Hand-over note, visit to a dealer in survey equipment

The dealer hires and sells gear to surveyors who map the beds of lakes, rivers and harbours. He wants an unmanned survey surface boat under his own colours, for places too shallow or foul for a manned boat. He plans on 120 a year. Hire crews are rough and often new to it.

What he needs:
- Two people carry it down a bank from a van: at most 1.25 m long, 0.70 m wide and 30 kg ready to run, without the customer's instruments. Each lifting point takes 300 N.
- It carries 10 kg of the customer's own instruments and then draws no more than 200 mm. It stands on the ground without resting on its drive or sounder.
- It measures depth, sends a live picture from any direction and warns of obstacles ahead.
- It runs for two hours at 1.5 m/s. For gusts and currents it has 220 N of thrust in bursts, ahead and astern, and it turns on the spot.
- Supply is 25.9 V lithium-ion, like his other gear, with at most 1,650 W drawn at full power. Crews change the battery on the bank without tools.
- His antennas for 900 MHz (N plug) and 5.8 GHz (TNC plug) screw straight on.
- Salt water, full sun and floating weed. Everything that must stay dry is sealed to IP67.
- It meets stones at 0.5 m/s. The lowest part of the drive takes a knock of 600 N.
- With its hull flooded it still floats, so that it can be fetched back.
- A 12 mm test finger can't reach any turning part of the drive. Anyone beside the boat can stop all propulsion by hand, with no radio.

Price: he'll pay if our build cost stays under €7,000, with the tooling spread over the first three years. He has no view on how or where we make it.

The designer's answer:

**How deep must it sit?**

I count 22.5 kg for the boat, so with 10 kg of instruments it floats 32.5 kg. A flat-bottomed hull of 1.1 × 0.6 m does that in about 50 mm (32.5 litres over 0.66 m²). That sounds good for shallow water, but a propeller with 220 N to give can't hide in 50 mm. It would hang below the bottom and meet every stone first. Two separate floats on a frame sit deeper, but a battery for two hours is too wide for either and would have to be split.

So I take one closed shell with two floats moulded into it and a tunnel between them. The tunnel's roof is at 60 mm above the keels, and higher aft. I estimate a draught of 144 mm with payload. The sounder hangs from the tunnel roof in the middle of the boat with its face 53 mm above the keel plane, so flat ground can't touch it. A slim fin between the thrusters reaches down to the keel plane and takes the ground when the stern is set down.

**Thrust under a shallow stern**

One propeller with a rudder can't turn the boat on the spot. It also doesn't fit. At the same water speed, a single duct for 220 N needs about 112 mm of bore and 130 mm outside, while the stern's underside is only 118 mm above the keels. Inboard motors would need two shaft seals. I choose two thrusters at 200 mm either side of the centreline, steered by their difference in thrust, with coated motors that run flooded. Full opposite thrust gives 2 × 110 N × 0.2 m = 44 N m of turn.

Each duct has a bore of 86 mm round a 47 mm hub, which leaves 4,070 mm². For 110 N the water must leave at √(110 / 4.07) = 5.2 m/s, which takes ½ × 110 × 5.2 = 286 W. If blades and duct are 60% efficient, the shaft needs 477 W. At some 6,000 rpm under load that is 0.76 N m. The motor gives 0.6 N m all day and 1.1 N m at peak, so full thrust is for bursts, as the brief allows. A 70 mm pitch at that speed makes 7 m/s, enough with slip. The motor drives the propeller directly. Two M3 screws at 13 mm radius carry the torque, 42 N each at peak, so the 6 mm shaft carries none of it.

A level shaft would pass about 121 mm under the centre of gravity, and full thrust astern would lift the stern with 27 N m. Raking the shafts by 10° brings the lever down to 51 mm and the moment to 11 N m. This matters because the wet underside keeps air out of the ducts.

A 600 N knock on the nozzle's lower lip acts 103 mm below its pad. The fore bolts stand 62 mm ahead of the pad's aft edge, so each is pulled with 600 × 103 / 62 / 2 ≈ 500 N. Inserts melted into a print are a poor answer to that. Four M4 bolts pass through the pad into captive nuts under a 6 mm ledge. Shear round a nut is 500 / (π × 7 × 6) = 3.8 MPa. Printed ASA bears some 15 MPa between its layers, and even a soft A4-50 bolt yields only at about 1,800 N. The pad hangs on a 4 mm stainless bracket with six M5 screws, four in the transom and two in the stern's underside.

The grille ahead has gaps of 10 mm, and the vanes and ring behind leave 8.8 mm.

**A skin without screw holes**

At 120 boats a year the price decides the hull. Glass fibre costs hours of laying-up for each boat, and two thermoformed halves need two moulds and a long seam to seal. Rotational moulding in polyethylene gives a closed 5 mm shell from one modest mould, and it shrugs off stones: at 0.5 m/s the loaded boat brings ½ × 32.5 × 0.5² = 4 J, where such a wall takes tens.

It also shrinks unevenly. Pins in the mould leave blind holes for brass inserts, so no screw passes through the skin. Each hatch opening is routed from its own screw holes. The hatch frames have 6 mm holes for M4 screws, which lets each screw float by 1 mm. Holes for sockets and deck fittings are cored small, then drilled to pitch in a jig.

A two-part mould can't form a bar with a gap under it, so the grips are sawn from the same polyethylene and welded in. Each carries 159 N in a steady lift. At the brief's 300 N over a 285 mm span, the 25 × 28 mm waist sees about 7 MPa.

**Two hours, and a battery that comes out**

The pack holds 25.9 V × 40 Ah = 1,036 Wh. With 80% used over two hours that is 414 W, less 31 W for electronics, so about 380 W is left for the drives. The pack is 134 mm square and 171 mm across its rounded corners, and the round hatch has a clear bore of 180 mm. A quarter-turn latch, two strap buckles and a keyed plug free it without tools. The plug is also the main switch, with the 80 A fuse right beside it.

Each drive runs through a 40 A fuse and a 50 A speed controller, which is set to draw 27 A at most. The red deck button lies in series with the contactor's coil and cuts both drives. Contactor and fuse block stand in a shut box of flame-retardant ABS, raised on pillars 53 mm above the bay's floor. The control box stands beside it under the stern hatch, and each of its leads is pushed into a slot of its own width, which takes the pull off the plug. The thruster's lead runs from the stator to a deck socket without a joint under water.

**Looking ahead**

Two ultrasonic heads sit on a bent aluminium arch. The camera is a bought, sealed dome unit on a stainless post near the bow. The post holds the lens 552 mm above the keels, 60 mm over the ultrasonic heads. Level with them, at 474 mm, it would lose about 21° of each quarter behind heads and arch. Its tilting part weighs 25 g, so even 10 mm off centre it needs only 0.0025 N m against the 0.03 N m available. Panning has 0.05 N m for 85 g near its axis.

**Making and fitting the rest**

The price also rules out tools for most small parts. Nozzles, spiders, cones and boxes are printed, mostly in ASA, which bears the sun. Plates are laser-cut. Only the propellers get injection moulds, one for each hand, since thin twisted blades need glass-filled nylon.

The grips are welded in first. The floats' foam goes in through the round opening and the stern's through the stern one, then bearers, inserts and drain. Thrusters are built aside and screwed on. Deck fittings follow, then the switchgear and controls through the stern hatch, the battery through the round one, and the arch, camera and antennas last. A damaged thruster lead means a new stator. I accept that to keep the joint out of the water.

**Against the brief**

- Size: met, about 1.12 m with the lead loops behind the transom, and 0.60 m wide.
- Mass: met on my estimate of 22.5 kg, to be weighed.
- Lifting, 300 N: met in the bar, about 7 MPa against some 12 at which polyethylene yields in hot sun; the welds are to be tested.
- Payload and draught: 10 kg at an estimated 144 mm, to be tested. Keels and fin take the ground on a hard, flat floor only as drawn: about 1 mm is left under the nozzles, which the moulding's scatter can use up. A soft or uneven bank touches them, so missed. Solid polyethylene runners, 20 mm deep, under keels and fin would leave 21 mm at a draught of 164 mm. Their shape and welds have to be worked out, then tried on a soft bank.
- Depth and obstacle warning: fitted, range to be tested. Picture: the camera pans all round and looks over arch and ultrasonic heads. Only the grey antenna stands higher: 21 mm thick at 484 mm from the lens, it hides 2.5°, a strip 0.2 m wide at 5 m, so missed there. That stays open: either the post grows by some 110 mm, so that the lens looks over the antenna, or the dealer agrees that crews turn the boat by 3° to uncover the strip. He is still to be asked.
- Two hours at 1.5 m/s: to be tested against the 380 W.
- 220 N: to be tested. Full thrust astern is the weak case, as I estimate that the water then stands only 1 mm above the stern's underside. If the ducts draw air there, the shafts need more rake.
- Turning on the spot: 44 N m, to be tested afloat.
- Supply: 25.9 V, met. Power: not shown yet. At the 32 A that each drive could take, the boat would draw 2 × 32 A × 25.9 V + 31 W = 1,689 W, 39 W too much. So the speed controllers are set to hold each drive to 27 A: even a full pack at 29.4 V then gives 2 × 27 A × 29.4 V + 31 W = 1,619 W. That passes by only 2%, less than a current limit may stray, and 699 W per drive at 25.9 V covers the shaft's 477 W only if motor and controller are at least 68% efficient, so the draw with a full pack and the thrust with a low one are to be measured, and the limit trimmed to suit.
- Battery change without tools: met. The arch leaves only some 50 mm above the lifted pack, which then slides out aft. The lid opens to 82°, so left to itself it could drop on the hands that lift the pack. A hook-and-loop strap, kept wound round the camera post, goes round the lid's raised T handle and holds it open.
- Antennas: met, one N and one TNC socket.
- IP67, salt, sun and weed: to be tested. In the flooded thrusters salt water would eat the bare aluminium where it touches stainless steel, so the aluminium must be hard-anodised; the model doesn't have that yet.
- 600 N knock: met in bolts and nut ledge by the sums above; the whole thruster is to be tested.
- Afloat when flooded: 15 litres of foam should leave 7 kg to spare for the bare boat, to be tested. Dense instruments of 10 kg would sink it, so with full payload this is missed. It lacks 10 − 7 = 3 kg, so 5 litres more foam must go in; where has to be worked out. The model below has neither this foam nor the runners yet, and both hold up its release.
- Finger and stop: met, 10 mm at most, and one button cuts both drives.
- Cost: not costed. Parts, hours and the tooling's share over 360 boats have to be added up against the €7,000 before release. The single hull mould, the printed parts and the bought camera serve it.

design.py (build123d, millimetres) builds the pieces and their assembly, and ends with product, the parts list, where each made piece names the folder of its shop programs. Its other words: bodies: what moves as one, the first standing still; joins: how the copies of a body hold; joints: a tree, each at 0 in the pose drawn; cables: drawn only; order: each copy with the way it comes from, and how far; show: about six seconds of the product at work; yearly: how many are made in a year; spec: the ratings, loads, sizes and flows of such a product; drives: what moves each axis; tools: tool points with their payload. Part 1 of 4:

FILE: design.py
"""Survey boat with dome camera and ultrasonic arch. x runs forward from the transom, y to port, z up from the keels."""

import functools
import math

from build123d import *


# Hull
WALL, INNER_R = 5, 2.5
EDGE_R = 6
DECK, RIM, KNUCKLE = 245, 197, 138
# Stations from stern to bow: x and half breadth of the deck's edge, then of the rim.
PLAN = [(-40, 260, -40, 260), (120, 260, 120, 271), (260, 259, 260, 282), (400, 256, 400, 294), (560, 252, 570, 301), (690, 247, 710, 296),
        (790, 234, 820, 277), (865, 199, 912, 241), (935, 141, 998, 181), (982, 78, 1064, 97), (1005, 0, 1099, 0)]
SIDE_IN, FLANK_IN = 3, 72  # how far knuckle and keel lie inside the rim
STERN_Z = 118
# Side views: x, z, corner radius.
STERN_LINE = [(0, STERN_Z, 0), (140, STERN_Z, 50), (400, -12, 0), (1200, -12, 0), (1200, 300, 0), (87, 300, 0), (0, RIM, 0)]
ROOF_Z, AFT_ROOF_Z = 60, 110  # the tunnel is high aft: the stern floats deep over the thrusters, and its bay has a raised floor that sheds water
ROOF_LINE = [(-100, AFT_ROOF_Z, 0), (325, AFT_ROOF_Z, 60), (418, ROOF_Z, 60), (775, ROOF_Z, 120), (915, 166, 150), (1250, 189, 0), (1250, -50, 0), (-100, -50, 0)]  # the tunnel
FLOAT_NOSE, FLOAT_RAKE, FLOAT_R, TUNNEL_R = (743, 165, 0), (1.05, -0.3, 1), 80, 14  # the floats' inner sides
SKEG_X, SKEG_L, SKEG_W, SKEG_TOP, SKEG_DRAFT, SKEG_R = 103, 170, 44, 128, 3, 12  # a slim fin that meets the ground before the nozzles when the stern is set down
GRIP_X, GRIP_HALF, GRIP_BACK, GRIP_FLOOR, GRIP_FLARE, GRIP_DRAFT, GRIP_R = 535, 115, 196, 188, 33, 3, 10
BAR_Y, BAR_Z, BAR_W, BAR_H, BAR_R = 235, 223, 40, 28, 5  # a bar of its own, welded in: a two-part mould can't form the gap under it
BAR_WAIST, BAR_SWEEP_R = 25, 700  # its inner edge sweeps out into the hull at both ends
WELL_X, WELL_R, KNOB_R = 483, 48, 61
WELL_SEAT_Z, WELL_SEAT_R, WELL_NECK_R, WELL_FILLET = 92, 45, 30, 3
WELL_GLAND_Z, WELL_FLAT_ANGLE, WELL_FLAT_R = 180, 36, 12  # a flat on the well's fore wall seats the gland
PARTING_Z = 193  # the mould's parting line

# Hatches: centre x, length, width, corner radius, top and run of the coaming, border, bore (inset from the outline), inner edge of the hinge lugs, height of their pins, the frame's height and its bevel (across, down)
ROUND = dict(x=747, length=250, width=250, r=125, top=250, run=8, border=23, bore=35, lug=52, pin=11.5, height=15, bevel=(3, 3))
STERN = dict(x=216, length=257, width=356, r=55, top=260, run=16, border=16, bore=40, lug=130, pin=12.5, height=18, bevel=(13, 6))
LEDGE_Z, LID_T, LID_GAP, LID_BEVEL = 8, 10, 1.5, 1
GASKET_T, SQUEEZED, FOAM_GASKET_T, FOAM_SQUEEZED = 1, 0.8, 2, 1.3  # solid rubber under metal flanges, foam under plastic ones
SEAL_CORD, GROOVE_W, GROOVE_DEPTH, SEAL_IN, SEAL_HUG = 6, 7, 4, 5.5, 1
# An aluminium plate under each lid carries the latch and keeps the lid flat on its seal
STIFFENER_T, STIFFENER_PLAY, STIFFENER_RIM, STIFFENER_WINDOW_X, STIFFENER_SPINE, STIFFENER_R = 6, 3, 22, -10, 30, 10
STIFFENER_SCREWS, STIFFENER_SCREW_IN, STIFFENER_HOLE, LID_PILOT_DEPTH = 6, 8, 5, 8  # the wide holes let the lid grow in the sun
LUG_W, LUG_NOSE, LUG_PLAY, LUG_R, REBATE_R, HINGE_AHEAD, HINGE_NOTCH, PIN_D, PIN_L, PIN_PLAY = 10, 3.8, 0.5, 3.5, 4.5, 7, 6.5, 3, 20, 0.2
HINGE_RELIEF = 3.9  # lets the stern lid's edge swing past its frame
ROUND_SCREW_R, ROUND_SCREWS, ROUND_OPENING_R = 117, 10, 101
STERN_SCREW_IN, STERN_SCREW_Y, STERN_SEAT, STERN_OPENING_IN, CAM_NOTCH = 32.5, 52, (11.5, 3), 42, (30, 50, 8)
FRAME_HOLE = 6  # each frame screw floats 1 under its flanged head, since the moulded insert holes stray by 0.5% of their distance from the hatch's centre, 0.85 at most
LATCH_X, RECESS_DEPTH = -73, 6
HANDLE_T, FORK_W, FORK_GAP, FORK_DEPTH, HANDLE_PIN_D = 6, 22, 13.4, 8, 2
T_STEM, T_HEAD = 28, (14, 54)
D_LOOP, D_BAND, D_NECK = (44, 62), 8, 12
# Latch
BUSH_D, BUSH_PRESS, BUSH_HEAD_D, LATCH_FLOAT = 14, 0.04, 18, 0.1
SPINDLE_D, SPINDLE_HEAD_D, SPINDLE_THREAD_D, SPINDLE_THREAD, SPINDLE_FLATS = 10, 13, 8, 15, 6
BUSH_GROOVE, SPINDLE_GROOVE, LATCH_CORD = (15.6, 1, 3), (7.6, -3, -1), 1.5  # root, from, to
SEAL_LEAD, SEAL_LEAD_ANGLE, SEAL_LEAD_R = 1.2, 20, 1  # the lead-in for the bush's O-ring under each lid, ISO 3601-2
CAM_T, CAM_W, CAM_REACH, CAM_RAMP, CAM_RAMP_ANGLE = 4, 18, 26, 2.5, 25

# Deck fittings
STERN_SOCKET_Y, PLUG_X, CAP_X = 220, 102, 146
SOCKET_FLANGE, FLANGE_T, SOCKET_PITCH, SOCKET_HOLE = 32, 2.5, 25, 18
# Poles, contact diameter and the key's angle differ, so that no plug enters another's socket
THRUSTER_POLES, CHARGE_POLES, DATA_POLES, CONTACT_R, CONTACT_DEPTH, KEYWAY = (3, 4, 60), (2, 3, 90), (7, 1.2, 180), 4.5, 8, (9, 2.5, 2.5)
CAP_RIB = (22, 4, 3)
ANTENNA_X, ANTENNA_Y, STUB_X = 465, 116, 498
N_FLANGE, N_PITCH, N_HOLE, N_THREAD = 25.4, 18.2, 9, 15.875  # N connector, 5/8-24 UNEF
TNC_THREAD = 11.1  # TNC connector, 7/16-28 UNEF
GREY_H, GREY_FERRULE, WHITE_H, WHITE_FERRULE = 401, 115, 183, 29
PUCK_AT, DRUM_D, DRUM_H, DRUM_SCREW_R, PUCK_D, PUCK_H = (586, 122), 78, 48, 33, 54, 20
DRUM_RIM, DRUM_RIM_H = 1.5, 4
DRUM_BORE, DRUM_TOP, PUCK_SCREW_R = 54, 5, 15
BUTTON_AT, BUTTON_BASE, BUTTON_BASE_H, BUTTON_PITCH, BUTTON_H = (587, -121), 66, 20, 52, 31
BUTTON_BEVEL, BUTTON_DISC_D = 1.5, 24
BUTTON_HOLE, BUTTON_ROOM, BUTTON_POCKET, BUTTON_PANEL = 22.3, 40, 44, 5  # IEC 60947-5-1 22 mm mounting hole
GLANDS = [(665, 151), (891, -81), (528, 112)]  # arch, camera, puck
DRAIN_X, DRAIN_Z, DRAIN_FLANGE_D = 72, 182, 29
DRAIN_THREAD, DRAIN_PLUG_L, DRAIN_SHANK, DRAIN_HOLE, DRAIN_SEAL, DRAIN_GROOVE_D = 16, 12, 22, 22.5, (16, 1.5), 19.8  # the plug turns in a flanged socket with a nut behind the wall
M12_HOLE, GLAND_NUT_AF, GLAND_NUT_H, PANEL_NUT = 12.3, 15, 2.8, (22, 27, 4)
LONG_THREAD, WASHER_T, WASHER_SQUEEZED, GLAND_WASHER_D = 15, 1.5, 1.2, 16  # glands and drain socket take their sealing washer, a wall 2 too thick and a whole nut, with thread to spare
BULKHEAD_AF, BULKHEAD_SEAL, BULKHEAD_GROOVE = 17, (12, 1.5), (15.8, 1.15)  # O-ring under the hexagon
INSERTS, INSERT_ROOM = {3: (5, 6), 4: (6, 8), 5: (7, 10), 6: (8, 12)}, 0.5  # thick-walled heat-set inserts in the hull, thread: hole and length; how much further each blind hole runs before its round end
CORE_D, DRILL_POINT = 4.4, 118  # the insert holes of sockets and deck fittings are cored small, then drilled to size and pitch in a jig
BOSS_GAIN = {CORE_D: 0.4, 6: 0.4, 7: 0.4, 8: 0.5}  # the wall builds thicker on the mould's hot pins, the more the stouter they are; by diameter
KNOB_WEBS, COAMING_WEB, COAMING_WEB_R = [(4.5, 11.3, 16), (3.8, 10.6, 16)], (4, 11.5, 10), 121  # it bridges from a boss to the well (fore, aft) or coaming beside it: least and largest radius, depth
PILOT = {2.9: 2.2, 3.5: 2.7, 4.2: 3.2}  # for tapping screws
CLEAR = {3: 3.4, 4: 4.5, 5: 5.5}

# Arch and ultrasonic heads
ARCH_X, ARCH_W, ARCH_T, ARCH_HALF, ARCH_H, ARCH_FOOT, ARCH_BEND_R = 751, 40, 4, 138, 242, 166, 5
ARCH_SCREW_X, ARCH_SCREW_Y, TIE_Y = 11, 155, 80
SENSOR_Y, SENSOR_Z, SENSOR_D, SENSOR_MOUTH, SENSOR_REAR, SENSOR_FRONT = 162, 225, 32, 44, -22, 52
COLLAR_D, COLLAR_L, COLLAR_SCREW_X, COLLAR_SLIT, COLLAR_EAR = 40, 28, 8, 1.5, 24
SENSOR_NUT_AF, SENSOR_NUT_H, TIE_HEAD = 38, 6, (5, 7.5, 6)

# Camera post, and the bought pan and tilt camera; heights in the camera count from its underside
POST_X, POST_D, POST_WALL, POST_PLATE_T, FOOT_D, FOOT_SCREW_R, CAMERA_Z, CAMERA_TURN = 935, 20, 1.5, 4, 72, 27, 460, 30  # the lens looks over the arch and the ultrasonic heads
LID_STRAP_H, LID_STRAP_Z = 88, 360  # drawn wound up the post in turns side by side; in use it holds the open round lid by its T handle
HEAD_HUB_D, HEAD_ARM_W, HEAD_SCREW_R, HOUSING_THREAD = 32, 14, 27, 8
HOUSING_R, HOUSING_TOP_R, HOUSING_H, HOUSING_SLANT = 59.5, 57.5, 56, 14
BEZEL_H, BEZEL_BEVEL, BEZEL_BORE_R = 6, 3, 50
BALL_R, BALL_Z = 39, 92  # the camera looks out through the smoked dome
SKIRT = [(0, 49.6, 36), (8, 43.8, 35), (16, 38.4, 32), (24, 33.8, 26), (31, 31.1, 15)]  # height, reach on the low side, flare there
DOME_T, DOME_DRAFT, DOME_SEAT = 1.7, 3, 1.3
LEAD_EXIT = (-30, -24)
# What turns inside the camera
PAN_WELL_D, PAN_WELL_Z, PAN_SPINDLE, YOKE_IN, YOKE_T, YOKE_W, YOKE_BASE_T, TRUNNION_D, EYE_SIZE, LENS = 54, 44, (16, 14), 13, 4, 24, 4, 6, (28, 25.8, 24), (16, 12)

# Thrusters: z runs forward along the shaft from the spider's aft face
THRUSTER_AT = (88, 200, 58)  # as deep as the keels allow, behind the floats and wholly under the stern, whose wet underside shuts the air out
SHAFT_RAKE = 10  # the shafts rise toward the centre of gravity, so that the stern stays wet with full thrust astern
NOZZLE_BORE_R, NOZZLE_R, NOZZLE_FRONT, NOZZLE_REAR = 43, 52, 14, -62
# Under water
POD_R, VANE_T, TAIL_HUB_T = 23, 3, 7
PAD_W, PAD_FRONT, PAD_R, PAD_DEPTH, PAD_SCREWS = 60, 0, 10, 36, [(x, y) for x in (-59, -11) for y in (-21, 21)]
PAD_LEDGE, PAD_HOLE_DEPTH, PAD_NUT, NUT_SLOT = 6, 13.5, (4, 7, 3.2), (8.2, 7.2, 3.4)  # ISO 4032 M4
GUARD_R, GUARD_T = 33, 2.4  # a ring on the vanes keeps fingers out
ARM_ANGLES, ARM_T, LUG_FROM, LUG_TO, ARM_LUG_W, ARM_Z, ARM_SCREW_Z, ARM_SEAT_R = (45, 135, 225, 315), 5, 38, 47.5, 10, 2, 7.5, 50.5
POD_SCREW_R, LEAD_R, LEAD_HOLE = 14.5, 14.5, 9.5
TUBE_D, TUBE_BORE, TUBE_FLANGE_D, TUBE_FLANGE_T, TUBE_SHOULDER_D, TUBE_END = 16, 11, 41, 5, 19, -40
STATOR_D, STATOR_L, STATOR_Z, RING_D, RING_BORE, RING_END = 35, 25, -11, 42, 39.6, -45
SHAFT_BEARING, BEARING_PLAY, RING_BOSS, END_FLOAT = (6, 13, 5), 0.025, (8, 1), 0.1  # 686, sealed, stainless with ceramic balls; the bosses touch the inner rings only
SHAFT_D, SHAFT_PLAY, SHAFT_PRESS, SHAFT_FRONT, BELL_END, BELL_HOLE_R, FLUSH_D = 6, 0.01, 0.025, 23, -48, 13, 6
SHAFT_HEAD_D, SHAFT_HEAD_L = 6.5, 2  # holds the bell when the boat goes astern
STOP_COLLAR_D, STOP_COLLAR_L = 13, 7
SHAFT_GROOVE, STOP_SCREW_L = (4, 16, 20), 4  # root, from, to: the collar's set screw stands in it, and so keeps the rotor in when the boat goes astern
PROP_R, PROP_PITCH, PROP_BLADES, PROP_END, BLADE_Z = 42, 70, 3, -51, -18
BLADE = [(19, 24, 4.6), (28, 30, 3.6), (35, 30, 2.8), (44, 20, 2)]  # radius, chord, thickness
HUB_R, HUB_FRONT, HUB_PLAY, HUB_DRAFT, HUB_BORE_DRAFT = 23.5, -1, 0.2, 1, 0.6  # the hub is drafted both ways from the middle of the blades
HUB_FILLET, HUB_EDGE_R = 1, 3  # at the blades' roots and the hub's floor, where the bell is chamfered to clear it; round the floor outside
GRILLE_T, GRILLE_RINGS, GRILLE_SPOKE, NOSE_L, TAIL_L = 1.5, [(24, 34), (36, 46)], 3, 36, 28
BRACKET_T, BRACKET_W, BRACKET_TOP, BRACKET_END, BRACKET_BEND_R, BRACKET_CORNER_R, BRACKET_SINK_D = 4, 70, 190, 125, 5, 6, 9
BRACKET_SCREWS = [(y, z) for y in (-18, 18) for z in (150, 180)]
SOLE_SCREWS, BRACKET_SLOT = [(116, y) for y in (-26, 26)], 2  # the bracket's sole is screwed up ahead of the nozzle; slots take up the moulding's scatter
THRUSTER_LEAD_D, CLIP_REACH, CLIP_W, CLIP_T = 9, 14, 12, 0.8

# Inside the hull
# The battery stands under the round hatch, so that the boat balances on its grips. Switchgear (starboard) and controls (port) stand side by side under the stern hatch.
BAY_X, BAY_Y = STERN["x"], 70
# Each tray is screwed to one bearer, which fits over two moulded pips under a hatch, where the welder reaches all round it.
BEARER_L, BEARER_W, BEARER_H, PIP_Y, PIP_D, PIP_H, PIP_HOLE_D = 120, 40, 15, 32, 14, 9, 25
BEARER_HOLES = [(x, y) for x in (-12, 12) for y in (-52, 52)]
BATTERY_BEARER_X, REST_AT, REST_D, REST_H, MOUND_R = 715, (657, 40), 20, 14.8, 6  # moulded rests under the aft end of the battery tray, never higher than its bearer
POWER_PLATE, POWER_T, ESC_SIZE, ESC_Y, ESC_PITCH, EAR_T = (166, 124, 8), 3, (80, 40, 24), 25, 92, 3  # the plate spreads the speed controllers' heat
POWER_BOX_H, POWER_BOSS_D, POWER_BOSS_H = 78, 10, 12
CONTACTOR_X, CONTACTOR_PITCH, FUSE_X, FUSE_PITCH = -44, 56, 22, 70
FUSE_SIZE, FUSE_STUD_X, FUSE_STUD_Y, CONTACTOR_SIZE, STUD_H = (56, 84, 22), 14, (10, 30), (40, 40, 52), 9
MAIN_D, BRANCH_D, SUPPLY_HOLE, SUPPLY_Z, COIL_Z = 7, 5, 5, 25, 22  # the leads into the power box
BATTERY_SIZE, BATTERY_R, BATTERY_X = (134, 134, 145), 22, 719  # 171 across its corners: it lifts out through the round frame
BATTERY_VOLTS, BATTERY_HANDLE = 25.9, (100, 14, 25)  # a webbing handle: length, rise, width
BATTERY_PLUG_Z, BATTERY_PLUG_SIZE, BATTERY_PLUG_NOSE, BATTERY_KEY, BATTERY_PLUG_GRIP = 119, (36, 60, 28), (24, 52, 12), 6, 0.04
MAIN_FUSE_D, MAIN_FUSE_L, MAIN_FUSE_NECK, MAIN_FUSE_CRIMP, MAIN_FUSE_GAP = 18, 46, (12, 5), 12, 4
TRAY_T, TRAY_H, TRAY_PLAY, MAT_T, STRAP_X, STRAP_W, STRAP_T = 2, 13, 2, 6, 38, 25, 1.2
RADIO_TRAY, RADIO_TRAY_T, PILLAR_H = (140, 124, 8), 3, 35
PILLARS = [(x, y) for x in (-57, 57) for y in (-44, 44)]
SOUNDER_SIZE, RADIO_SIZE, MODULE_X = (44, 76, 26), (26, 56, 18), (-28, 11, 48)
BOX_SIZE, BOX_R, BOX_WALL, BOX_BOSS_R, BOX_LID_T, BOX_SLOT_DEPTH = (152, 106, 45), 12, 2.4, 5, 3, 6
BOX_SCREWS = [(x, y) for x in (-68, 68) for y in (-45, 45)]
CONTROL_BOARD, CONTROL_BOARD_X, CONTROL_BOARD_Z, CONTROL_HOLES = (88, 76), -26, 9, [(x, y) for x in (-39.5, 39.5) for y in (-33.5, 33.5)]
BOARD_T, AUTOPILOT_SIZE, AUTOPILOT_X = 1.6, (44, 68, 16), 46
# Connectors on the control board: x, y on the board
PLUGS = {"supply": (-27, -27), "stop": (-27, -18), "starboard": (-27, -9), "coil": (-27, 0), "port": (-27, 9), "sounder": (-27, 18), "data": (-27, 27),
         "camera": (30, -24), "video": (30, -12), "autopilot": (30, 0), "radio": (30, 12), "sonar": (30, 24)}
# The leads that leave the control box, and their diameters
LEAD_D = {"supply": 2.4, "stop": 3.5, "starboard": 3, "coil": 3.5, "port": 3, "sounder": 3, "data": 4, "camera": 4, "video": 3, "radio": 3, "sonar": 5}
PUCK_LEAD_Y, PUCK_LEAD_D = 37, 4
# 15 litres of foam float the flooded boat with 7 kg to spare: a block under each grip, one ahead of and one behind it, and one across the stern.
FOAM_X, FOAM_L, SIDE_FOAM_L = 535, 148, 168  # they pass the round opening
FOAM_SECTION = [(160, 45), (245, 45), (292, 138), (292, GRIP_FLOOR - WALL), (160, GRIP_FLOOR - WALL)]
SIDE_FOAM_SECTION = [(162, 82), (194, 58), (230, 58), (270, 138), (270, GRIP_FLOOR - WALL), (162, GRIP_FLOOR - WALL)]
STERN_FOAM_L, STERN_FOAM_SECTION = 270, [(12, STERN_Z + WALL), (112, STERN_Z + WALL), (112, 232), (42, 232), (12, 196)]
TRANSDUCER_D, TRANSDUCER_FLANGE_D, TRANSDUCER_H, HOLDER_D, HOLDER_T, HOLDER_SPIGOT, HOLDER_SCREW_R = 56, 84, 25, 83, 8, 6, 19

# Worked out from the sizes above
BASE = (Align.CENTER, Align.CENTER, Align.MIN)
HANG = (Align.CENTER, Align.CENTER, Align.MAX)
SIDES = (1, -1)  # port, starboard
OVER = (180, 0, 0)
SEAT, BUTTON_SEAT = DECK + SQUEEZED, DECK + FOAM_SQUEEZED
WELL_TOP = DECK + 5
WELL_DRAFT = math.degrees(math.atan2(WELL_R - WELL_SEAT_R, WELL_TOP - WELL_SEAT_Z))
SLANT = Plane.XY.offset(HOUSING_H).rotated((0, -HOUSING_SLANT, 0))
BELL_FACE = TUBE_END - RING_BOSS[1]
STOP_COLLAR_Z = NOZZLE_FRONT + END_FLOAT
BAY_Z, TRAY_Z = AFT_ROOF_Z + WALL + BEARER_H, ROOF_Z + WALL + BEARER_H
BAR_HALF = GRIP_HALF + (BAR_Y - GRIP_BACK) * math.tan(math.radians(GRIP_FLARE)) + (BAR_Z - GRIP_FLOOR) * math.tan(math.radians(GRIP_DRAFT)) / math.cos(math.radians(GRIP_FLARE))
BAR_BEVEL = math.degrees(math.atan(math.tan(math.radians(GRIP_DRAFT)) / math.cos(math.radians(GRIP_FLARE))))


def polar(radius, angle):
    return radius * math.cos(math.radians(angle)), radius * math.sin(math.radians(angle))


def ring_of(radius, count, start=0):
    return [polar(radius, start + 360 * k / count) for k in range(count)]


def square_of(pitch, x=0, y=0):
    return [(x + a * pitch / 2, y + b * pitch / 2) for a in SIDES for b in SIDES]


def outline(corners, plane=Plane.XY, grow=0):
    """A closed outline through (u, v) or (u, v, corner radius)."""
    with BuildSketch(plane) as sketch:
        Polygon(*(c[:2] for c in corners), align=None)
        for corner in corners:
            if len(corner) > 2 and corner[2]:
                fillet(sketch.vertices().sort_by_distance((*corner[:2], 0))[0], corner[2])
        if grow:
            offset(amount=grow, kind=Kind.INTERSECTION)
    return sketch.sketch


def section(corners):
    """The half section (radius, z) of a round piece."""
    return outline(corners, Plane.XZ)


def bore(points, diameter, low, high, plane=Plane.XY):
    """Cuts upright holes from low to high in the piece that is being built."""
    with Locations(*(plane.location * Pos(x, y, low) for x, y in points)):
        Cylinder(diameter / 2, high - low, align=BASE, mode=Mode.SUBTRACT)


def facing(origin, way):
    return Plane(origin, z_dir=way)


def spread(places, z, frame=Location(), turn=(0, 0, 0)):
    return [frame * Location((x, y, z), turn) for x, y in places]


# ---------------------------------------------------------------- hull

def plan_curve(points):
    """The curve from the port quarter round the bow to the starboard quarter."""
    def both(half):
        return [*half, *(Vector(p.X, -p.Y, p.Z) for p in half[-2::-1])]

    rim, run = both([Vector(*row[2:]) for row in PLAN]), [0]
    for a, b in zip(rim, rim[1:]):
        run.append(run[-1] + (b - a).length)
    return Edge.make_spline(both(points), parameters=run)


def hull_lines(inset):
    """Deck edge, rim, knuckle and keel, on the skin or inset beneath it."""
    def tangents(points):
        curve = plan_curve(points)
        return [curve.tangent_at(p) for p in points]

    up = Vector(0, 0, 1)
    rim = [Vector(*row[2:], RIM) for row in PLAN]
    outward = [up.cross(t) for t in tangents(rim)]
    lines = [[Vector(*row[:2], DECK) for row in PLAN], rim,
             [p - o * SIDE_IN + up * (KNUCKLE - RIM) for p, o in zip(rim, outward)],
             [p - o * FLANK_IN - up * RIM for p, o in zip(rim, outward)]]
    wires = []
    for k, line in enumerate(lines):
        points = []
        for i, (p, t) in enumerate(zip(line, tangents(line))):
            above = (lines[k - 1][i] - p).cross(t).normalized() if k > 0 else up
            below = (p - lines[k + 1][i]).cross(t).normalized() if k < 3 else -up
            points.append(p - (above + below) * (inset / (1 + above.dot(below))))
        curve = plan_curve(points)
        wires.append(Wire([curve, Edge.make_line(curve @ 1, curve @ 0)]))
    return wires


def on_side(x, z):
    """The place on the starboard side's skin, with z pointing out."""
    point, normal = Solid.make_loft(hull_lines(0), ruled=True).find_intersection_points(Axis((x, -400, z), (0, 1, 0)))[0]
    return Plane(point, x_dir=Vector(0, 0, 1).cross(normal), z_dir=normal).location


def creases(shape, least=12):
    """The edges at which two faces meet at more than so many degrees."""
    beside = {}
    for face in shape.faces():
        for edge in face.edges():
            beside.setdefault(edge, []).append(face)
    return [e for e, f in beside.items() if len(f) == 2 and f[0].normal_at(e @ 0.5).get_angle(f[1].normal_at(e @ 0.5)) > least]


def tunnel(inset):
    """The water between the floats and under the bow."""
    rake = Vector(FLOAT_RAKE).normalized()
    across = Plane(FLOAT_NOSE, x_dir=Vector(1, 0, 0) - rake * rake.X, z_dir=rake)
    corners = [across.to_local_coords(across.origin + way) for way in ((0, 0, 0), (0, 400, 0), (-1800, 400, 0), (-1800, 0, 0))]
    port = extrude(outline([(c.X, c.Y, FLOAT_R * (k == 0)) for k, c in enumerate(corners)], across, -inset), 1500, both=True)
    with BuildPart() as water:
        extrude(outline(ROOF_LINE, Plane.XZ, inset), 400, both=True)
        add([port, mirror(port, Plane.XZ, mode=Mode.PRIVATE)], mode=Mode.SUBTRACT)
        roof = [e for e in water.edges() if min(v.Z for v in e.vertices()) > ROOF_Z - 1 and 100 < abs(e.center().Y) < 395 and -90 < e.center().X < 1100]
        fillet(roof, TUNNEL_R + inset)
    return water.part


def grip_recess(inset):
    reach = 130
    flare = GRIP_HALF + reach * math.tan(math.radians(GRIP_FLARE))
    plan = [(GRIP_X - GRIP_HALF, GRIP_BACK), (GRIP_X + GRIP_HALF, GRIP_BACK), (GRIP_X + flare, GRIP_BACK + reach), (GRIP_X - flare, GRIP_BACK + reach)]
    with BuildPart() as recess:
        extrude(outline(plan, Plane.XY.offset(GRIP_FLOOR)), 90, taper=-GRIP_DRAFT)
        fillet([e for e in recess.edges() if e.center().Y < GRIP_BACK + reach - 20 and e.center().Z < DECK + 20], GRIP_R)
        if inset:
            offset(amount=inset)
    return [recess.part, recess.part.mirror(Plane.XZ)]


def hatch_outline(hatch, inset=0, plane=Plane.XY):
    with BuildSketch(plane) as sketch:
        if hatch is ROUND:
            Circle(hatch["r"] - inset)
        else:
            RectangleRounded(hatch["length"] - 2 * inset, hatch["width"] - 2 * inset, hatch["r"] - inset)
    return sketch.sketch


def coaming(hatch, inset):
    rise = hatch["top"] - DECK
    shift = inset * math.tan(math.atan2(rise, hatch["run"]) / 2)
    top = hatch_outline(hatch, shift, Plane((hatch["x"], 0, hatch["top"] - inset)))
    foot = hatch_outline(hatch, shift - 1.5 * hatch["run"], Plane((hatch["x"], 0, hatch["top"] - inset - 1.5 * rise)))
    with BuildPart() as mound:
        loft([foot, top], ruled=True)
    return mound.part


def downward(z):
    return Plane((0, 0, z), x_dir=(1, 0, 0), z_dir=(0, 0, -1))


def skeg(inset):
    with BuildPart() as body:
        with BuildSketch(downward(SKEG_TOP)):
            with Locations((SKEG_X, 0)):
                SlotOverall(SKEG_L - 2 * inset, SKEG_W - 2 * inset)
        extrude(amount=SKEG_TOP - inset, taper=SKEG_DRAFT)
        fillet(body.edges().group_by(Axis.Z)[0], SKEG_R - inset)
    return body.part


def well(inset):
    r = WELL_R + inset
    (x, y), corner = polar(r, WELL_FLAT_ANGLE), r * math.tan(math.radians(WELL_FLAT_ANGLE / 2))
    with BuildPart() as shaft:
        with BuildSketch(downward(WELL_TOP)):
            with BuildLine():
                ThreePointArc((x, y), (-r, 0), (x, -y))
                FilletPolyline((x, -y), (r, -corner), (r, corner), (x, y), radius=WELL_FLAT_R + inset)
            make_face()
        extrude(amount=WELL_TOP - WELL_SEAT_Z + inset, taper=WELL_DRAFT)
        fillet(shaft.edges().group_by(Axis.Z)[0], WELL_FILLET + inset)
        revolve(section([(0, ROOF_Z - 20), (WELL_NECK_R - 1 + inset, ROOF_Z - 20), (WELL_NECK_R + inset, WELL_SEAT_Z - inset), (0, WELL_SEAT_Z - inset)]), Axis.Z)
    return shaft.part.moved(Pos(WELL_X, 0))


@functools.cache
def hull_body(inset=0):
    """The moulding as a solid, or with inset the room inside its wall."""
    water, recesses, mounds, shaft, fin = tunnel(inset), grip_recess(inset), [coaming(h, inset) for h in (ROUND, STERN)], well(inset), skeg(inset)
    skin = Solid.make_loft(hull_lines(inset), ruled=True)
    with BuildPart() as hull:
        add(skin)
        extrude(outline(STERN_LINE, Plane.XZ, -inset), 400, both=True, mode=Mode.INTERSECT)
        add(water, mode=Mode.SUBTRACT)
        add(mounds)
        deck = hull.faces().filter_by(Plane.XY).filter_by_position(Axis.Z, DECK - inset - 0.1, DECK - inset + 0.1)[0]
        fillet([e for wire in deck.inner_wires() for e in wire.edges()], EDGE_R + inset)
        if not inset:
            fillet(creases(hull.part), EDGE_R)
        add([*recesses, shaft], mode=Mode.SUBTRACT)
        fillet(creases(hull.part), INNER_R if inset else EDGE_R)
        add(fin)
        fillet(creases(hull.part), EDGE_R + inset)
    return hull.part


def screws_round_hatch(hatch, inset, count):
    if hatch is ROUND:
        return ring_of(hatch["r"] - inset, count, 180 / count)
    x, y, r = hatch["length"] / 2 - inset, hatch["width"] / 2 - inset, hatch["r"] - inset
    corner = r - polar(r, 45)[0]
    half = [(x, STERN_SCREW_Y), (x - corner, y - corner), (0, y), (corner - x, y - corner), (-x, STERN_SCREW_Y)]
    return half + [(u, -v) for u, v in half[::-1]]


def hatch_screws(hatch):
    return screws_round_hatch(hatch, hatch["r"] - ROUND_SCREW_R if hatch is ROUND else STERN_SCREW_IN, ROUND_SCREWS)


def stiffener_screws(hatch):
    return screws_round_hatch(hatch, hatch["bore"] + STIFFENER_PLAY + STIFFENER_SCREW_IN, STIFFENER_SCREWS)


def hatch_opening(hatch):
    """The hole in the hull, with room for the latch's cam."""
    if hatch is ROUND:
        return hatch_outline(hatch, hatch["r"] - ROUND_OPENING_R)
    x, y, r = hatch["length"] / 2 - STERN_OPENING_IN, hatch["width"] / 2 - STERN_OPENING_IN, hatch["r"] - STERN_OPENING_IN
    back, half, bend = x + CAM_NOTCH[0] / 2, CAM_NOTCH[1] / 2, CAM_NOTCH[2]
    return outline([(x, -y, r), (x, y, r), (-x, y, r), (-x, half + bend, bend), (-back, half - 2, bend), (-back, 2 - half, bend), (-x, -half - bend, bend), (-x, -y, r)])


ARCH_SCREWS = [(x, s * ARCH_SCREW_Y) for s in SIDES for x in (-ARCH_SCREW_X, ARCH_SCREW_X)]
FOOT_SCREWS = ring_of(FOOT_SCREW_R, 3, CAMERA_TURN)
STERN_SOCKETS = [(x, s * STERN_SOCKET_Y) for x in (PLUG_X, CAP_X) for s in SIDES]
SOCKET_SCREWS = [p for at in STERN_SOCKETS for p in square_of(SOCKET_PITCH, *at)]
N_SCREWS = square_of(N_PITCH, ANTENNA_X, ANTENNA_Y)
KNOBS = [(WELL_X + s * KNOB_R, 0) for s in SIDES]
DRUM_SCREWS = [(PUCK_AT[0], PUCK_AT[1] + s * DRUM_SCREW_R) for s in SIDES]
BUTTON_SCREWS = square_of(BUTTON_PITCH, *BUTTON_AT)
BULKHEADS = [(ANTENNA_X, -ANTENNA_Y), (STUB_X, ANTENNA_Y), (STUB_X, -ANTENNA_Y)]
# Holes from above: diameter, places. Each flanged socket's hole and its four insert holes are drilled through one bush plate.
DECK_HOLES = [(M12_HOLE, GLANDS + BULKHEADS), (BUTTON_ROOM, [BUTTON_AT])]
FLANGE_HOLES = [(N_HOLE, [(ANTENNA_X, ANTENNA_Y)]), (SOCKET_HOLE, STERN_SOCKETS)]
TRANSOM_SCREWS = [Location((0, s * (THRUSTER_AT[1] + y), z), (0, -90, 0)) for s in SIDES for y, z in BRACKET_SCREWS]
UNDER_SCREWS = [Location((x, s * (THRUSTER_AT[1] + y), STERN_Z), OVER) for s in SIDES for x, y in SOLE_SCREWS]
# No screw passes through the skin: pins in the mould leave blind holes for the inserts, and the wall closes over each pin as a boss.
MOULDED_PLACES = {4: [p for h in (ROUND, STERN) for p in spread(hatch_screws(h), h["top"], Pos(h["x"], 0))], 5: TRANSOM_SCREWS + UNDER_SCREWS, 6: spread(KNOBS, DECK)}
DRILLED_PLACES = {3: spread(SOCKET_SCREWS + N_SCREWS, DECK),
                  4: [*spread(DRUM_SCREWS + BUTTON_SCREWS, DECK), *spread(ARCH_SCREWS, DECK, Pos(ARCH_X, 0)), *spread(FOOT_SCREWS, DECK, Pos(POST_X, 0))]}
INSERT_PLACES = {size: MOULDED_PLACES.get(size, []) + DRILLED_PLACES.get(size, []) for size in INSERTS}
BEARER_PLACES = [(BAY_X, -BAY_Y, AFT_ROOF_Z), (BATTERY_BEARER_X, 0, ROOF_Z), (BAY_X, BAY_Y, AFT_ROOF_Z)]  # on the skin
# Mounds in the hull's floor, the bearers' pips and the battery tray's rests: diameter, height, places
MOUNDS = [(PIP_D, PIP_H, [(x, y + s * PIP_Y, z) for x, y, z in BEARER_PLACES for s in SIDES]), (REST_D, REST_H, [(REST_AT[0], s * REST_AT[1], ROOF_Z) for s in SIDES])]
DRAIN = on_side(DRAIN_X, DRAIN_Z)
WELL_GLAND_X = WELL_X + WELL_R - (WELL_TOP - WELL_GLAND_Z) * math.tan(math.radians(WELL_DRAFT))
WELL_GLAND = Location((WELL_GLAND_X, 0, WELL_GLAND_Z), (0, WELL_DRAFT - 90, 0))  # it points into the well, and seals on the mould's face
GLAND_PLACES = [*spread(GLANDS, DECK), WELL_GLAND]


def core(diameter, insert_length, inset):
    """A round-ended pin of the mould, or with inset the boss that forms over it."""
    r, length = diameter / 2 + (inset + BOSS_GAIN[diameter] if inset else 0), insert_length + INSERT_ROOM
    with BuildPart() as pin:
        with BuildSketch(Plane.XZ):
            with BuildLine():
                Polyline((0, -length - r), (0, 0), (r, 0), (r, -length))
                RadiusArc((r, -length), (0, -length - r), r)
            make_face()
        revolve(axis=Axis.Z)
    return pin.part


def floor_mound(diameter, height, inset):
    with BuildPart() as mound:
        Cylinder(diameter / 2 + inset, height + inset, align=BASE)
        fillet(mound.edges().group_by(Axis.Z)[-1], MOUND_R + inset)
    return mound.part


@functools.cache
def moulding(inset=0):
    body = hull_body(inset)
    pins = [place * core(*INSERTS[size], inset) for size, places in MOULDED_PLACES.items() for place in places]
    pins += [place * core(CORE_D, INSERTS[size][1], inset) for size, places in DRILLED_PLACES.items() for place in places]
    mounds = [Pos(place) * floor_mound(diameter, height, inset) for diameter, height, places in MOUNDS for place in places]
    with BuildPart() as cored:
        add(body)
        add(pins + mounds, mode=Mode.SUBTRACT)
        if inset:
            for s, web in zip(SIDES, KNOB_WEBS):
                with Locations((WELL_X + s * (WELL_R + WALL), 0, DECK)):
                    Cone(*web, align=HANG, mode=Mode.SUBTRACT)
            with Locations((ROUND["x"], 0, ROUND["top"])):
                with PolarLocations(COAMING_WEB_R, ROUND_SCREWS, 180 / ROUND_SCREWS):
                    Cone(*COAMING_WEB, align=HANG, mode=Mode.SUBTRACT)
    return cored.part


def drilled_hole(diameter, insert_length):
    """An insert's blind hole, which ends in the drill's point."""
    r, depth = diameter / 2, insert_length + INSERT_ROOM
    with BuildPart() as hole:
        revolve(section([(0, 1), (r, 1), (r, -depth), (0, -depth - r / math.tan(math.radians(DRILL_POINT / 2)))]), Axis.Z)
    return hole.part


def make_hull():
    outside, inside = moulding(), moulding(WALL)
    drilled = [place * drilled_hole(*INSERTS[size]) for size, places in DRILLED_PLACES.items() for place in places]
    with BuildPart() as hull:
        add(outside)
        add(inside, mode=Mode.SUBTRACT)
        for hatch in (ROUND, STERN):
            extrude(hatch_opening(hatch).moved(Pos(hatch["x"], 0, hatch["top"] + 1)), -WALL - 2, mode=Mode.SUBTRACT)
        for diameter, places in DECK_HOLES + FLANGE_HOLES:
            bore(places, diameter, DECK - WALL - 2, DECK + 1)
        add(drilled, mode=Mode.SUBTRACT)
        bore([(0, 0)], DRAIN_HOLE, -WALL - 2, 2, Plane(DRAIN))
        bore([(0, 0)], M12_HOLE, -WALL - 2, 2, Plane(WELL_GLAND))
    return hull.part


BAR_SWEEP_Y = BAR_W / 2 - BAR_WAIST - BAR_SWEEP_R


def make_grip_bar():
    mitre, bevel = math.tan(math.radians(GRIP_FLARE)), math.tan(math.radians(BAR_BEVEL))
    with BuildPart() as bar:
        with BuildSketch(Plane.YZ):
            RectangleRounded(BAR_W, BAR_H, BAR_R)
        extrude(amount=BAR_HALF + BAR_W, both=True)
        with BuildSketch(Plane.YZ) as waist:
            with Locations((BAR_W / 2 - BAR_WAIST, 0)):
                Rectangle(2 * BAR_WAIST, 2 * BAR_H)
                RectangleRounded(BAR_W, BAR_H, BAR_R, align=(Align.MIN, Align.CENTER), mode=Mode.SUBTRACT)
        revolve(waist.sketch, Axis((0, BAR_SWEEP_Y, 0), (0, 0, 1)), mode=Mode.SUBTRACT)
        for end in SIDES:
            split(bisect_by=facing((end * BAR_HALF, 0, 0), (-end, mitre, bevel)))
    return bar.part


PIP_HOLES = [(0, s * PIP_Y) for s in SIDES]


def make_bearer():
    with BuildPart() as bearer:
        Box(BEARER_W, BEARER_L, BEARER_H, align=HANG)
        bore(BEARER_HOLES, PILOT[4.2], -BEARER_H, 0)
        bore(PIP_HOLES, PIP_HOLE_D, -BEARER_H, 0)
    return bearer.part


def make_foam(corners, plane, length):
    with BuildPart() as block:
        extrude(outline(corners, plane), length / 2, both=True)
    return block.part


def make_foam_block():
    return make_foam(FOAM_SECTION, Plane.YZ, FOAM_L)


def make_side_foam():
    return make_foam(SIDE_FOAM_SECTION, Plane.YZ, SIDE_FOAM_L)


def make_stern_foam():
    return make_foam(STERN_FOAM_SECTION, Plane.XZ, STERN_FOAM_L)


# ---------------------------------------------------------------- hatches

def hinge_x(hatch):
    return hatch["length"] / 2 - hatch["border"] + HINGE_AHEAD


def round_corners(sketch, base, ys, radius):
    """Rounds the corners at which straight sides at these y leave the forward edge of a base outline."""
    edge = base.face().outer_wire()
    fillet([v for v in sketch.vertices() if v.X > 0 and any(abs(abs(v.Y) - y) < 1e-4 for y in ys) and edge.distance_to(v) < 1e-4], radius)


def lid_outline(hatch):
    base, lug = hatch_outline(hatch, hatch["border"]), hatch["lug"]
    with BuildSketch() as lid:
        add(base)
        with Locations(*((0, s * (lug + LUG_W / 2)) for s in SIDES)):
            Rectangle(hinge_x(hatch) + LUG_NOSE, LUG_W, align=(Align.MIN, Align.CENTER))
        round_corners(lid, base, (lug, lug + LUG_W), LUG_R)
    return lid.sketch


def rebate_outline(hatch):
    base = hatch_outline(hatch, hatch["border"] - LID_GAP)
    inner, outer = hatch["lug"] - LUG_PLAY, hatch["lug"] + LUG_W + LID_GAP
    with BuildSketch() as rebate:
        add(base)
        with Locations(*((0, s * (inner + outer) / 2) for s in SIDES)):
            Rectangle(hatch["length"] / 2 + 10, outer - inner, align=(Align.MIN, Align.CENTER))
        round_corners(rebate, base, (inner, outer), REBATE_R)
    return rebate.sketch


def frame_outline(hatch):
    """The frame's edge, notched where the lid's lugs swing."""
    x, y = hinge_x(hatch) - HINGE_NOTCH, hatch["lug"] - LUG_PLAY
    base, notches = hatch_outline(hatch), [outline([(x, s * y, LUG_R), (x + 60, s * y), (x + 60, s * (y + 60)), (x, s * (y + 60))]) for s in SIDES]
    with BuildSketch() as frame:
        add(base)
        add(notches, mode=Mode.SUBTRACT)
    return frame.sketch


def hinge_pin_hole(hatch):
    """From and to, outward from the middle."""
    return hatch["lug"] + LUG_W - PIN_L - 1, hatch["lug"] + LUG_W + 1


def relief_foot(hatch):
    """The x and z at which the chamfer beside the hinge begins, clear of the frame."""
    return hatch["length"] / 2 - hatch["border"] + LID_GAP - 1, hatch["height"] - HINGE_RELIEF - 1


def make_hatch_frame(hatch):
    seal, ledge, height = hatch["border"] + SEAL_IN, Plane.XY.offset(LEDGE_Z), hatch["height"]
    groove = hatch_outline(hatch, seal - GROOVE_W / 2, ledge) - hatch_outline(hatch, seal + GROOVE_W / 2, ledge)
    with BuildPart() as frame:
        extrude(hatch_outline(hatch), height)
        top = frame.faces().sort_by(Axis.Z)[-1]
        chamfer(top.edges(), *hatch["bevel"], reference=top)
        extrude(frame_outline(hatch), height, mode=Mode.INTERSECT)
        extrude(rebate_outline(hatch).moved(Pos(0, 0, LEDGE_Z)), height, mode=Mode.SUBTRACT)
        extrude(hatch_outline(hatch, hatch["bore"]), height, mode=Mode.SUBTRACT)
        extrude(groove, -GROOVE_DEPTH, mode=Mode.SUBTRACT)
        bore(hatch_screws(hatch), FRAME_HOLE, 0, height)
        if hatch is STERN:
            x, z = relief_foot(hatch)
            extrude(outline([(x, z), (x + height - z, height), (x, height)], Plane.XZ), hatch["lug"] + LUG_W / 2, both=True, mode=Mode.SUBTRACT)
            bore(hatch_screws(hatch), STERN_SEAT[0], LEDGE_Z - STERN_SEAT[1], LEDGE_Z)
        for side in SIDES:
            bore([(0, 0)], PIN_D, *hinge_pin_hole(hatch), facing((hinge_x(hatch), 0, hatch["pin"]), (0, side, 0)))
    return frame.part


def make_round_frame():
    return make_hatch_frame(ROUND)


def make_stern_frame():
    return make_hatch_frame(STERN)


def latch_recess(hatch):
    """About the latch's spindle."""
    if hatch is ROUND:
        neck, head, end, half = FORK_W / 2 + 3.5, T_STEM - 3, T_STEM + T_HEAD[0] + 10, T_HEAD[1] / 2 + 4
        return outline([(-neck, -neck, neck - 1), (head, -neck, 4), (head, -half, 8), (end, -half, 16), (end, half, 16), (head, half, 8), (head, neck, 4), (-neck, neck, neck - 1)])
    end, half = D_NECK + D_LOOP[0] + 9, D_LOOP[1] / 2 + 7
    return outline([(-15, -half + 10, 14), (end, -half - 8, 34), (end, half + 8, 34), (-15, half - 10, 14)])


SEAL_MOUTH_R = BUSH_HEAD_D / 2 + SEAL_LEAD * math.tan(math.radians(SEAL_LEAD_ANGLE))


def make_hatch_lid(hatch):
    seat = section([(0, 0), (SEAL_MOUTH_R, 0), (BUSH_HEAD_D / 2, SEAL_LEAD, SEAL_LEAD_R), (BUSH_HEAD_D / 2, LID_T), (0, LID_T)])
    with BuildPart() as lid:
        extrude(lid_outline(hatch), LID_T)
        chamfer(lid.edges().group_by(Axis.Z)[-1], LID_BEVEL)
        extrude(latch_recess(hatch).moved(Pos(LATCH_X, 0, LID_T)), -RECESS_DEPTH, mode=Mode.SUBTRACT)
        revolve(seat.moved(Pos(LATCH_X, 0)), Axis((LATCH_X, 0, 0), (0, 0, 1)), mode=Mode.SUBTRACT)
        bore(stiffener_screws(hatch), PILOT[3.5], 0, LID_PILOT_DEPTH)
        for side in SIDES:
            bore([(0, 0)], PIN_D + PIN_PLAY, hatch["lug"] - 0.5, hatch["lug"] + LUG_W + 1, facing((hinge_x(hatch), 0, hatch["pin"] - LEDGE_Z), (0, side, 0)))
    return lid.part


def make_round_lid():
    return make_hatch_lid(ROUND)


def make_stern_lid():
    return make_hatch_lid(STERN)


def stiffener_windows(hatch):
    """They leave a broad beam across the latch, and in the stern lid a spine toward the hinge."""
    inset = hatch["bore"] + STIFFENER_PLAY + STIFFENER_RIM
    with BuildSketch() as windows:
        if hatch is ROUND:
            Circle(hatch["r"] - inset)
        else:
            Rectangle(hatch["length"] - 2 * inset, hatch["width"] - 2 * inset)
            Rectangle(hatch["length"], STIFFENER_SPINE, mode=Mode.SUBTRACT)
        split(bisect_by=Plane.YZ.offset(STIFFENER_WINDOW_X))
        fillet([v for v in windows.vertices() if abs(v.Y) > 1], STIFFENER_R)
    return windows.sketch


def make_stiffener(hatch):
    with BuildPart() as stiffener:
        extrude(hatch_outline(hatch, hatch["bore"] + STIFFENER_PLAY), STIFFENER_T)
        extrude(stiffener_windows(hatch), STIFFENER_T, mode=Mode.SUBTRACT)
        bore([(LATCH_X, 0)], BUSH_D, 0, STIFFENER_T)
        bore(stiffener_screws(hatch), STIFFENER_HOLE, 0, STIFFENER_T)
    return stiffener.part


def make_round_stiffener():
    return make_stiffener(ROUND)


def make_stern_stiffener():
    return make_stiffener(STERN)


def make_hatch_gasket(hatch):
    with BuildPart() as gasket:
        extrude(frame_outline(hatch), FOAM_GASKET_T)
        extrude(hatch_opening(hatch), FOAM_GASKET_T, mode=Mode.SUBTRACT)
        bore(hatch_screws(hatch), FRAME_HOLE, 0, FOAM_GASKET_T)
    return gasket.part


def make_round_gasket():
    return make_hatch_gasket(ROUND)


def make_stern_gasket():
    return make_hatch_gasket(STERN)


def make_seal(hatch):
    """A soft hollow cord, stretched so that it hugs the groove's inner wall."""
    path = hatch_outline(hatch, hatch["border"] + SEAL_IN + (GROOVE_W - SEAL_CORD) / 2 + SEAL_HUG).face().outer_wire()
    with BuildPart() as seal:
        with BuildSketch(facing(path @ 0, path % 0)):
            Circle(SEAL_CORD / 2)
        sweep(path=path)
    return seal.part


def make_handle(grip, opening=None):
    """A grip on a fork that folds about the pin at the origin."""
    low = Plane.XY.offset(-HANDLE_T / 2)
    with BuildPart() as handle:
        extrude(outline(grip, low), HANDLE_T)
        if opening:
            extrude(outline(opening, low), HANDLE_T, mode=Mode.SUBTRACT)
        Cylinder(HANDLE_T / 2, FORK_W, rotation=(90, 0, 0))
        Box(2 * FORK_DEPTH, FORK_GAP, HANDLE_T, mode=Mode.SUBTRACT)
        bore([(0, 0)], HANDLE_PIN_D, -FORK_W, FORK_W, Plane.XZ)
    return handle.part


def make_t_handle():
    neck, end, half = FORK_W / 2, T_STEM + T_HEAD[0], T_HEAD[1] / 2
    return make_handle([(0, -neck), (T_STEM, -neck, 5), (T_STEM, -half, 5), (end, -half, 8), (end, half, 8), (T_STEM, half, 5), (T_STEM, neck, 5), (0, neck)])


def make_d_handle():
    neck, end, half = FORK_W / 2, D_NECK + D_LOOP[0], D_LOOP[1] / 2
    grip = [(0, -neck), (D_NECK, -neck, 3), (D_NECK, 8 - half, 10), (end, -half, 18), (end, half, 18), (D_NECK, half - 8, 10), (D_NECK, neck, 3), (0, neck)]
    start, stop = D_NECK + D_BAND, end - D_BAND
    return make_handle(grip, [(start, 15 - half, 4), (stop, D_BAND + 1 - half, 10), (stop, half - D_BAND - 1, 10), (start, half - 15, 4)])


# Round pieces: the outside and the bore as (radius, z), from the top down.
LATCH_FLOOR = LID_T - RECESS_DEPTH
LATCH_PIN_Z = LATCH_FLOOR + HANDLE_T / 2
BUSH_R, BUSH_HEAD_R, BUSH_END = (BUSH_D + BUSH_PRESS) / 2, BUSH_HEAD_D / 2 - 0.1, LATCH_FLOAT - LEDGE_Z
LATCH_BUSH = ([(BUSH_HEAD_R - 0.4, LATCH_FLOOR), (BUSH_HEAD_R, LATCH_FLOOR - 0.4), (BUSH_HEAD_R, 0), (BUSH_R, 0), (BUSH_R, BUSH_END + 0.5), (BUSH_R - 0.5, BUSH_END)],
              [(SPINDLE_D / 2 + 0.5, LATCH_FLOOR), (SPINDLE_D / 2, LATCH_FLOOR - 0.5), (SPINDLE_D / 2, BUSH_END)])
SPINDLE_R, SPINDLE_END = SPINDLE_D / 2 - 0.05, -LEDGE_Z - SPINDLE_THREAD

LATCH_SPINDLE = ([(SPINDLE_HEAD_D / 2 - 0.5, LID_T), (SPINDLE_HEAD_D / 2, LID_T - 0.5), (SPINDLE_HEAD_D / 2, LATCH_FLOOR), (SPINDLE_R, LATCH_FLOOR), (SPINDLE_R, -LEDGE_Z),
                  (SPINDLE_THREAD_D / 2, -LEDGE_Z), (SPINDLE_THREAD_D / 2, SPINDLE_END + 0.9), (SPINDLE_THREAD_D / 2 - 0.9, SPINDLE_END)], None)


def turned(shape):
    outside, inside = shape
    return section(outside + (inside[::-1] if inside else [(0, outside[-1][1]), (0, outside[0][1])]))


def ring_groove(root, low, high):
    revolve(section([(root / 2, low), (root, low), (root, high), (root / 2, high)]), Axis.Z, mode=Mode.SUBTRACT)


def make_latch_bush():
    with BuildPart() as bush:
        revolve(turned(LATCH_BUSH), Axis.Z)
        ring_groove(*BUSH_GROOVE)
    return bush.part


def make_latch_spindle():
    with BuildPart() as spindle:
        revolve(turned(LATCH_SPINDLE), Axis.Z)
        ring_groove(*SPINDLE_GROOVE)
        with Locations(*((0, s * (SPINDLE_FLATS / 2 + 2), -LEDGE_Z) for s in SIDES)):
            Box(SPINDLE_D, 4, SPINDLE_THREAD, align=HANG, mode=Mode.SUBTRACT)
        bore([(0, LATCH_PIN_Z)], HANDLE_PIN_D + 0.1, -SPINDLE_D, SPINDLE_D, Plane.XZ)
    return spindle.part


def make_latch_cam():
    """Its bevels draw the lid down onto the seal."""
    with BuildPart() as cam:
        with BuildSketch():
            with Locations(((CAM_W / 2 - CAM_REACH) / 2, 0)):
                SlotOverall(CAM_REACH + CAM_W / 2, CAM_W)
        extrude(amount=CAM_T)
        across, down = polar(1, CAM_RAMP_ANGLE)
        for side in SIDES:
            split(bisect_by=facing((0, side * CAM_W / 2, CAM_T - CAM_RAMP), (0, -side * down, -across)))
        with BuildSketch():
            Circle(SPINDLE_THREAD_D / 2 + 0.15)
            Rectangle(CAM_W, SPINDLE_FLATS + 0.2, mode=Mode.INTERSECT)
        extrude(amount=CAM_T, mode=Mode.SUBTRACT)
    return cam.part


# ---------------------------------------------------------------- arch and deck fittings

def make_arch():
    inside, outside, leg, crown = ARCH_BEND_R, ARCH_BEND_R + ARCH_T, ARCH_HALF - ARCH_T, ARCH_H - ARCH_T
    half = [(leg, crown, inside), (leg, 0, outside), (ARCH_FOOT, 0, 0), (ARCH_FOOT, ARCH_T, 0), (ARCH_HALF, ARCH_T, inside), (ARCH_HALF, ARCH_H, outside)]
    with BuildPart() as arch:
        extrude(outline(half + [(-y, z, r) for y, z, r in half[::-1]], Plane.YZ), ARCH_W / 2, both=True)
        bore(ARCH_SCREWS, CLEAR[4], 0, ARCH_T)
        bore([(s * COLLAR_SCREW_X, SENSOR_Z) for s in SIDES], CLEAR[3], -ARCH_FOOT, ARCH_FOOT, Plane.XZ)
    return arch.part


COLLAR_PAD, COLLAR_CLAMP_Y, COLLAR_EAR_HALF = SENSOR_Y - ARCH_HALF, -COLLAR_EAR + 3.5, 8


def make_sensor_collar():
    """A slit collar about z, with its pad toward -x and its clamp ears toward -y."""
    with BuildPart() as collar:
        with BuildSketch():
            Circle(COLLAR_D / 2)
            Rectangle(COLLAR_PAD, 18, align=(Align.MAX, Align.CENTER))
            RectangleRounded(2 * COLLAR_EAR_HALF, COLLAR_EAR + 1, 1.5, align=(Align.CENTER, Align.MAX))
            Circle(SENSOR_D / 2, mode=Mode.SUBTRACT)
            Rectangle(COLLAR_SLIT, COLLAR_D, align=(Align.CENTER, Align.MAX), mode=Mode.SUBTRACT)
        extrude(amount=COLLAR_L / 2, both=True)
        bore([(0, s * COLLAR_SCREW_X) for s in SIDES], 4, -COLLAR_PAD, 6 - COLLAR_PAD, Plane.YZ)
        bore([(COLLAR_CLAMP_Y, 0)], PILOT[2.9], -COLLAR_EAR_HALF, 0, Plane.YZ)
        bore([(COLLAR_CLAMP_Y, 0)], CLEAR[3], 0, COLLAR_EAR_HALF, Plane.YZ)
        bore([(COLLAR_CLAMP_Y, 0)], 6.5, COLLAR_EAR_HALF - 2, COLLAR_D, Plane.YZ)
    return collar.part


def make_puck_drum():
    with BuildPart() as drum:
        Cylinder(DRUM_D / 2, DRUM_H, align=BASE)
        with BuildSketch(Plane.XY.offset(DRUM_H)):
            Circle(DRUM_D / 2 + DRUM_RIM)
        extrude(amount=-DRUM_RIM_H)
        chamfer(drum.edges().group_by(Axis.Z)[-1], DRUM_RIM)
        bore([(0, 0)], DRUM_BORE, 0, DRUM_H - DRUM_TOP)
        bore([(0, s * DRUM_SCREW_R) for s in SIDES], CLEAR[4], 0, DRUM_H)
        bore([(s * PUCK_SCREW_R, 0) for s in SIDES], CLEAR[3], 0, DRUM_H)
    return drum.part


def make_button_base():
    with BuildPart() as base:
        with BuildSketch():
            RectangleRounded(BUTTON_BASE, BUTTON_BASE, 5)
        extrude(amount=BUTTON_BASE_H)
        chamfer(base.edges().group_by(Axis.Z)[-1], BUTTON_BEVEL)
        bore([(0, 0)], BUTTON_POCKET, 0, BUTTON_BASE_H - BUTTON_PANEL)
        bore([(0, 0)], BUTTON_HOLE, 0, BUTTON_BASE_H)
        bore(square_of(BUTTON_PITCH), CLEAR[4], 0, BUTTON_BASE_H)
    return base.part


def make_gasket(face, thickness=GASKET_T):
    """Cut to the face that it seals."""
    with BuildPart() as gasket:
        extrude(face, thickness, dir=(0, 0, 1))
    return gasket.part


def footprint(part):
    return part.faces().filter_by(Plane.XY).filter_by_position(Axis.Z, -0.01, 0.01)[0]


def make_socket_gasket():
    return make_gasket(footprint(make_deck_socket(*THRUSTER_POLES)))


def make_antenna_gasket():
    return make_gasket(footprint(make_n_socket()))


def make_button_gasket():
    return make_gasket(footprint(make_button_base()), FOAM_GASKET_T)


HOLDER = ([(HOLDER_D / 2, HOLDER_T), (HOLDER_D / 2, 0), (TRANSDUCER_D / 2, 0), (TRANSDUCER_D / 2, 1 - HOLDER_SPIGOT), (TRANSDUCER_D / 2 - 1, -HOLDER_SPIGOT)],
          [(7, HOLDER_T), (7, -HOLDER_SPIGOT)])


def make_transducer_holder():
    with BuildPart() as holder:
        revolve(turned(HOLDER), Axis.Z)
        bore(ring_of(HOLDER_SCREW_R, 3), CLEAR[4], -HOLDER_SPIGOT, HOLDER_T)
    return holder.part


# ---------------------------------------------------------------- camera

POST_L = CAMERA_Z - DECK - 2 * POST_PLATE_T
HEAD_SCREWS = ring_of(HEAD_SCREW_R, 3, 60)


def make_post_tube():
    with BuildPart() as tube:
        Cylinder(POST_D / 2, POST_L, align=BASE)
        bore([(0, 0)], POST_D - 2 * POST_WALL, 0, POST_L)
    return tube.part


def make_post_foot():
    with BuildPart() as foot:
        Cylinder(FOOT_D / 2, POST_PLATE_T, align=BASE)
        bore(FOOT_SCREWS, CLEAR[4], 0, POST_PLATE_T)
    return foot.part


def make_post_head():
    with BuildPart() as head:
        with BuildSketch():
            Circle(HEAD_HUB_D / 2)
            with PolarLocations(HEAD_SCREW_R / 2, 3, 60):
                SlotCenterToCenter(HEAD_SCREW_R, HEAD_ARM_W)
            Circle(3, mode=Mode.SUBTRACT)  # vents the tube while it is welded
        extrude(amount=POST_PLATE_T)
        bore(HEAD_SCREWS, CLEAR[4], 0, POST_PLATE_T)
    return head.part


def disc(radius, plane):
    return Face(Wire.make_circle(radius, plane))


def make_camera_housing():
    with BuildPart() as housing:
        loft([disc(HOUSING_R - 2, Plane.XY), disc(HOUSING_R, Plane.XY.offset(2)), disc(HOUSING_TOP_R, SLANT)], ruled=True)
        with Locations((*LEAD_EXIT, 0)):
            Cone(3.5, 5, 8, align=HANG)
        bore([(0, 0)], PAN_WELL_D, PAN_WELL_Z, BALL_Z)
        bore([(0, 0)], PAN_SPINDLE[0] + 0.2, PAN_WELL_Z - PAN_SPINDLE[1], PAN_WELL_Z)
        bore(HEAD_SCREWS, 4, 0, HOUSING_THREAD)
    return housing.part


def dome_body(inset):
    """In the plane of its lip. The ball's centre lies on the pan axis; the skirt falls straight on the high side and flares on the low one."""
    centre, (level, rise) = SLANT.offset(DOME_SEAT).to_local_coords(Vector(0, 0, BALL_Z)), polar(BALL_R - inset, DOME_DRAFT)
    rows = []
    for z, reach, flare in SKIRT:
        high = centre.X + level + (centre.Z + rise - z) * math.tan(math.radians(DOME_DRAFT))
        low = inset / math.cos(math.radians(flare)) - reach
        rows.append(disc((high - low) / 2, Plane(((high + low) / 2, 0, z))))
    with BuildPart() as body:
        loft([*rows, disc(level, Plane(centre + (0, 0, rise)))])
        with Locations(centre):
            Sphere(BALL_R - inset, arc_size1=DOME_DRAFT, align=None)
    return body.part


def make_dome():
    outside, inside = dome_body(0), dome_body(DOME_T)
    with BuildPart() as dome:
        add(outside)
        add(inside, mode=Mode.SUBTRACT)
    return dome.part
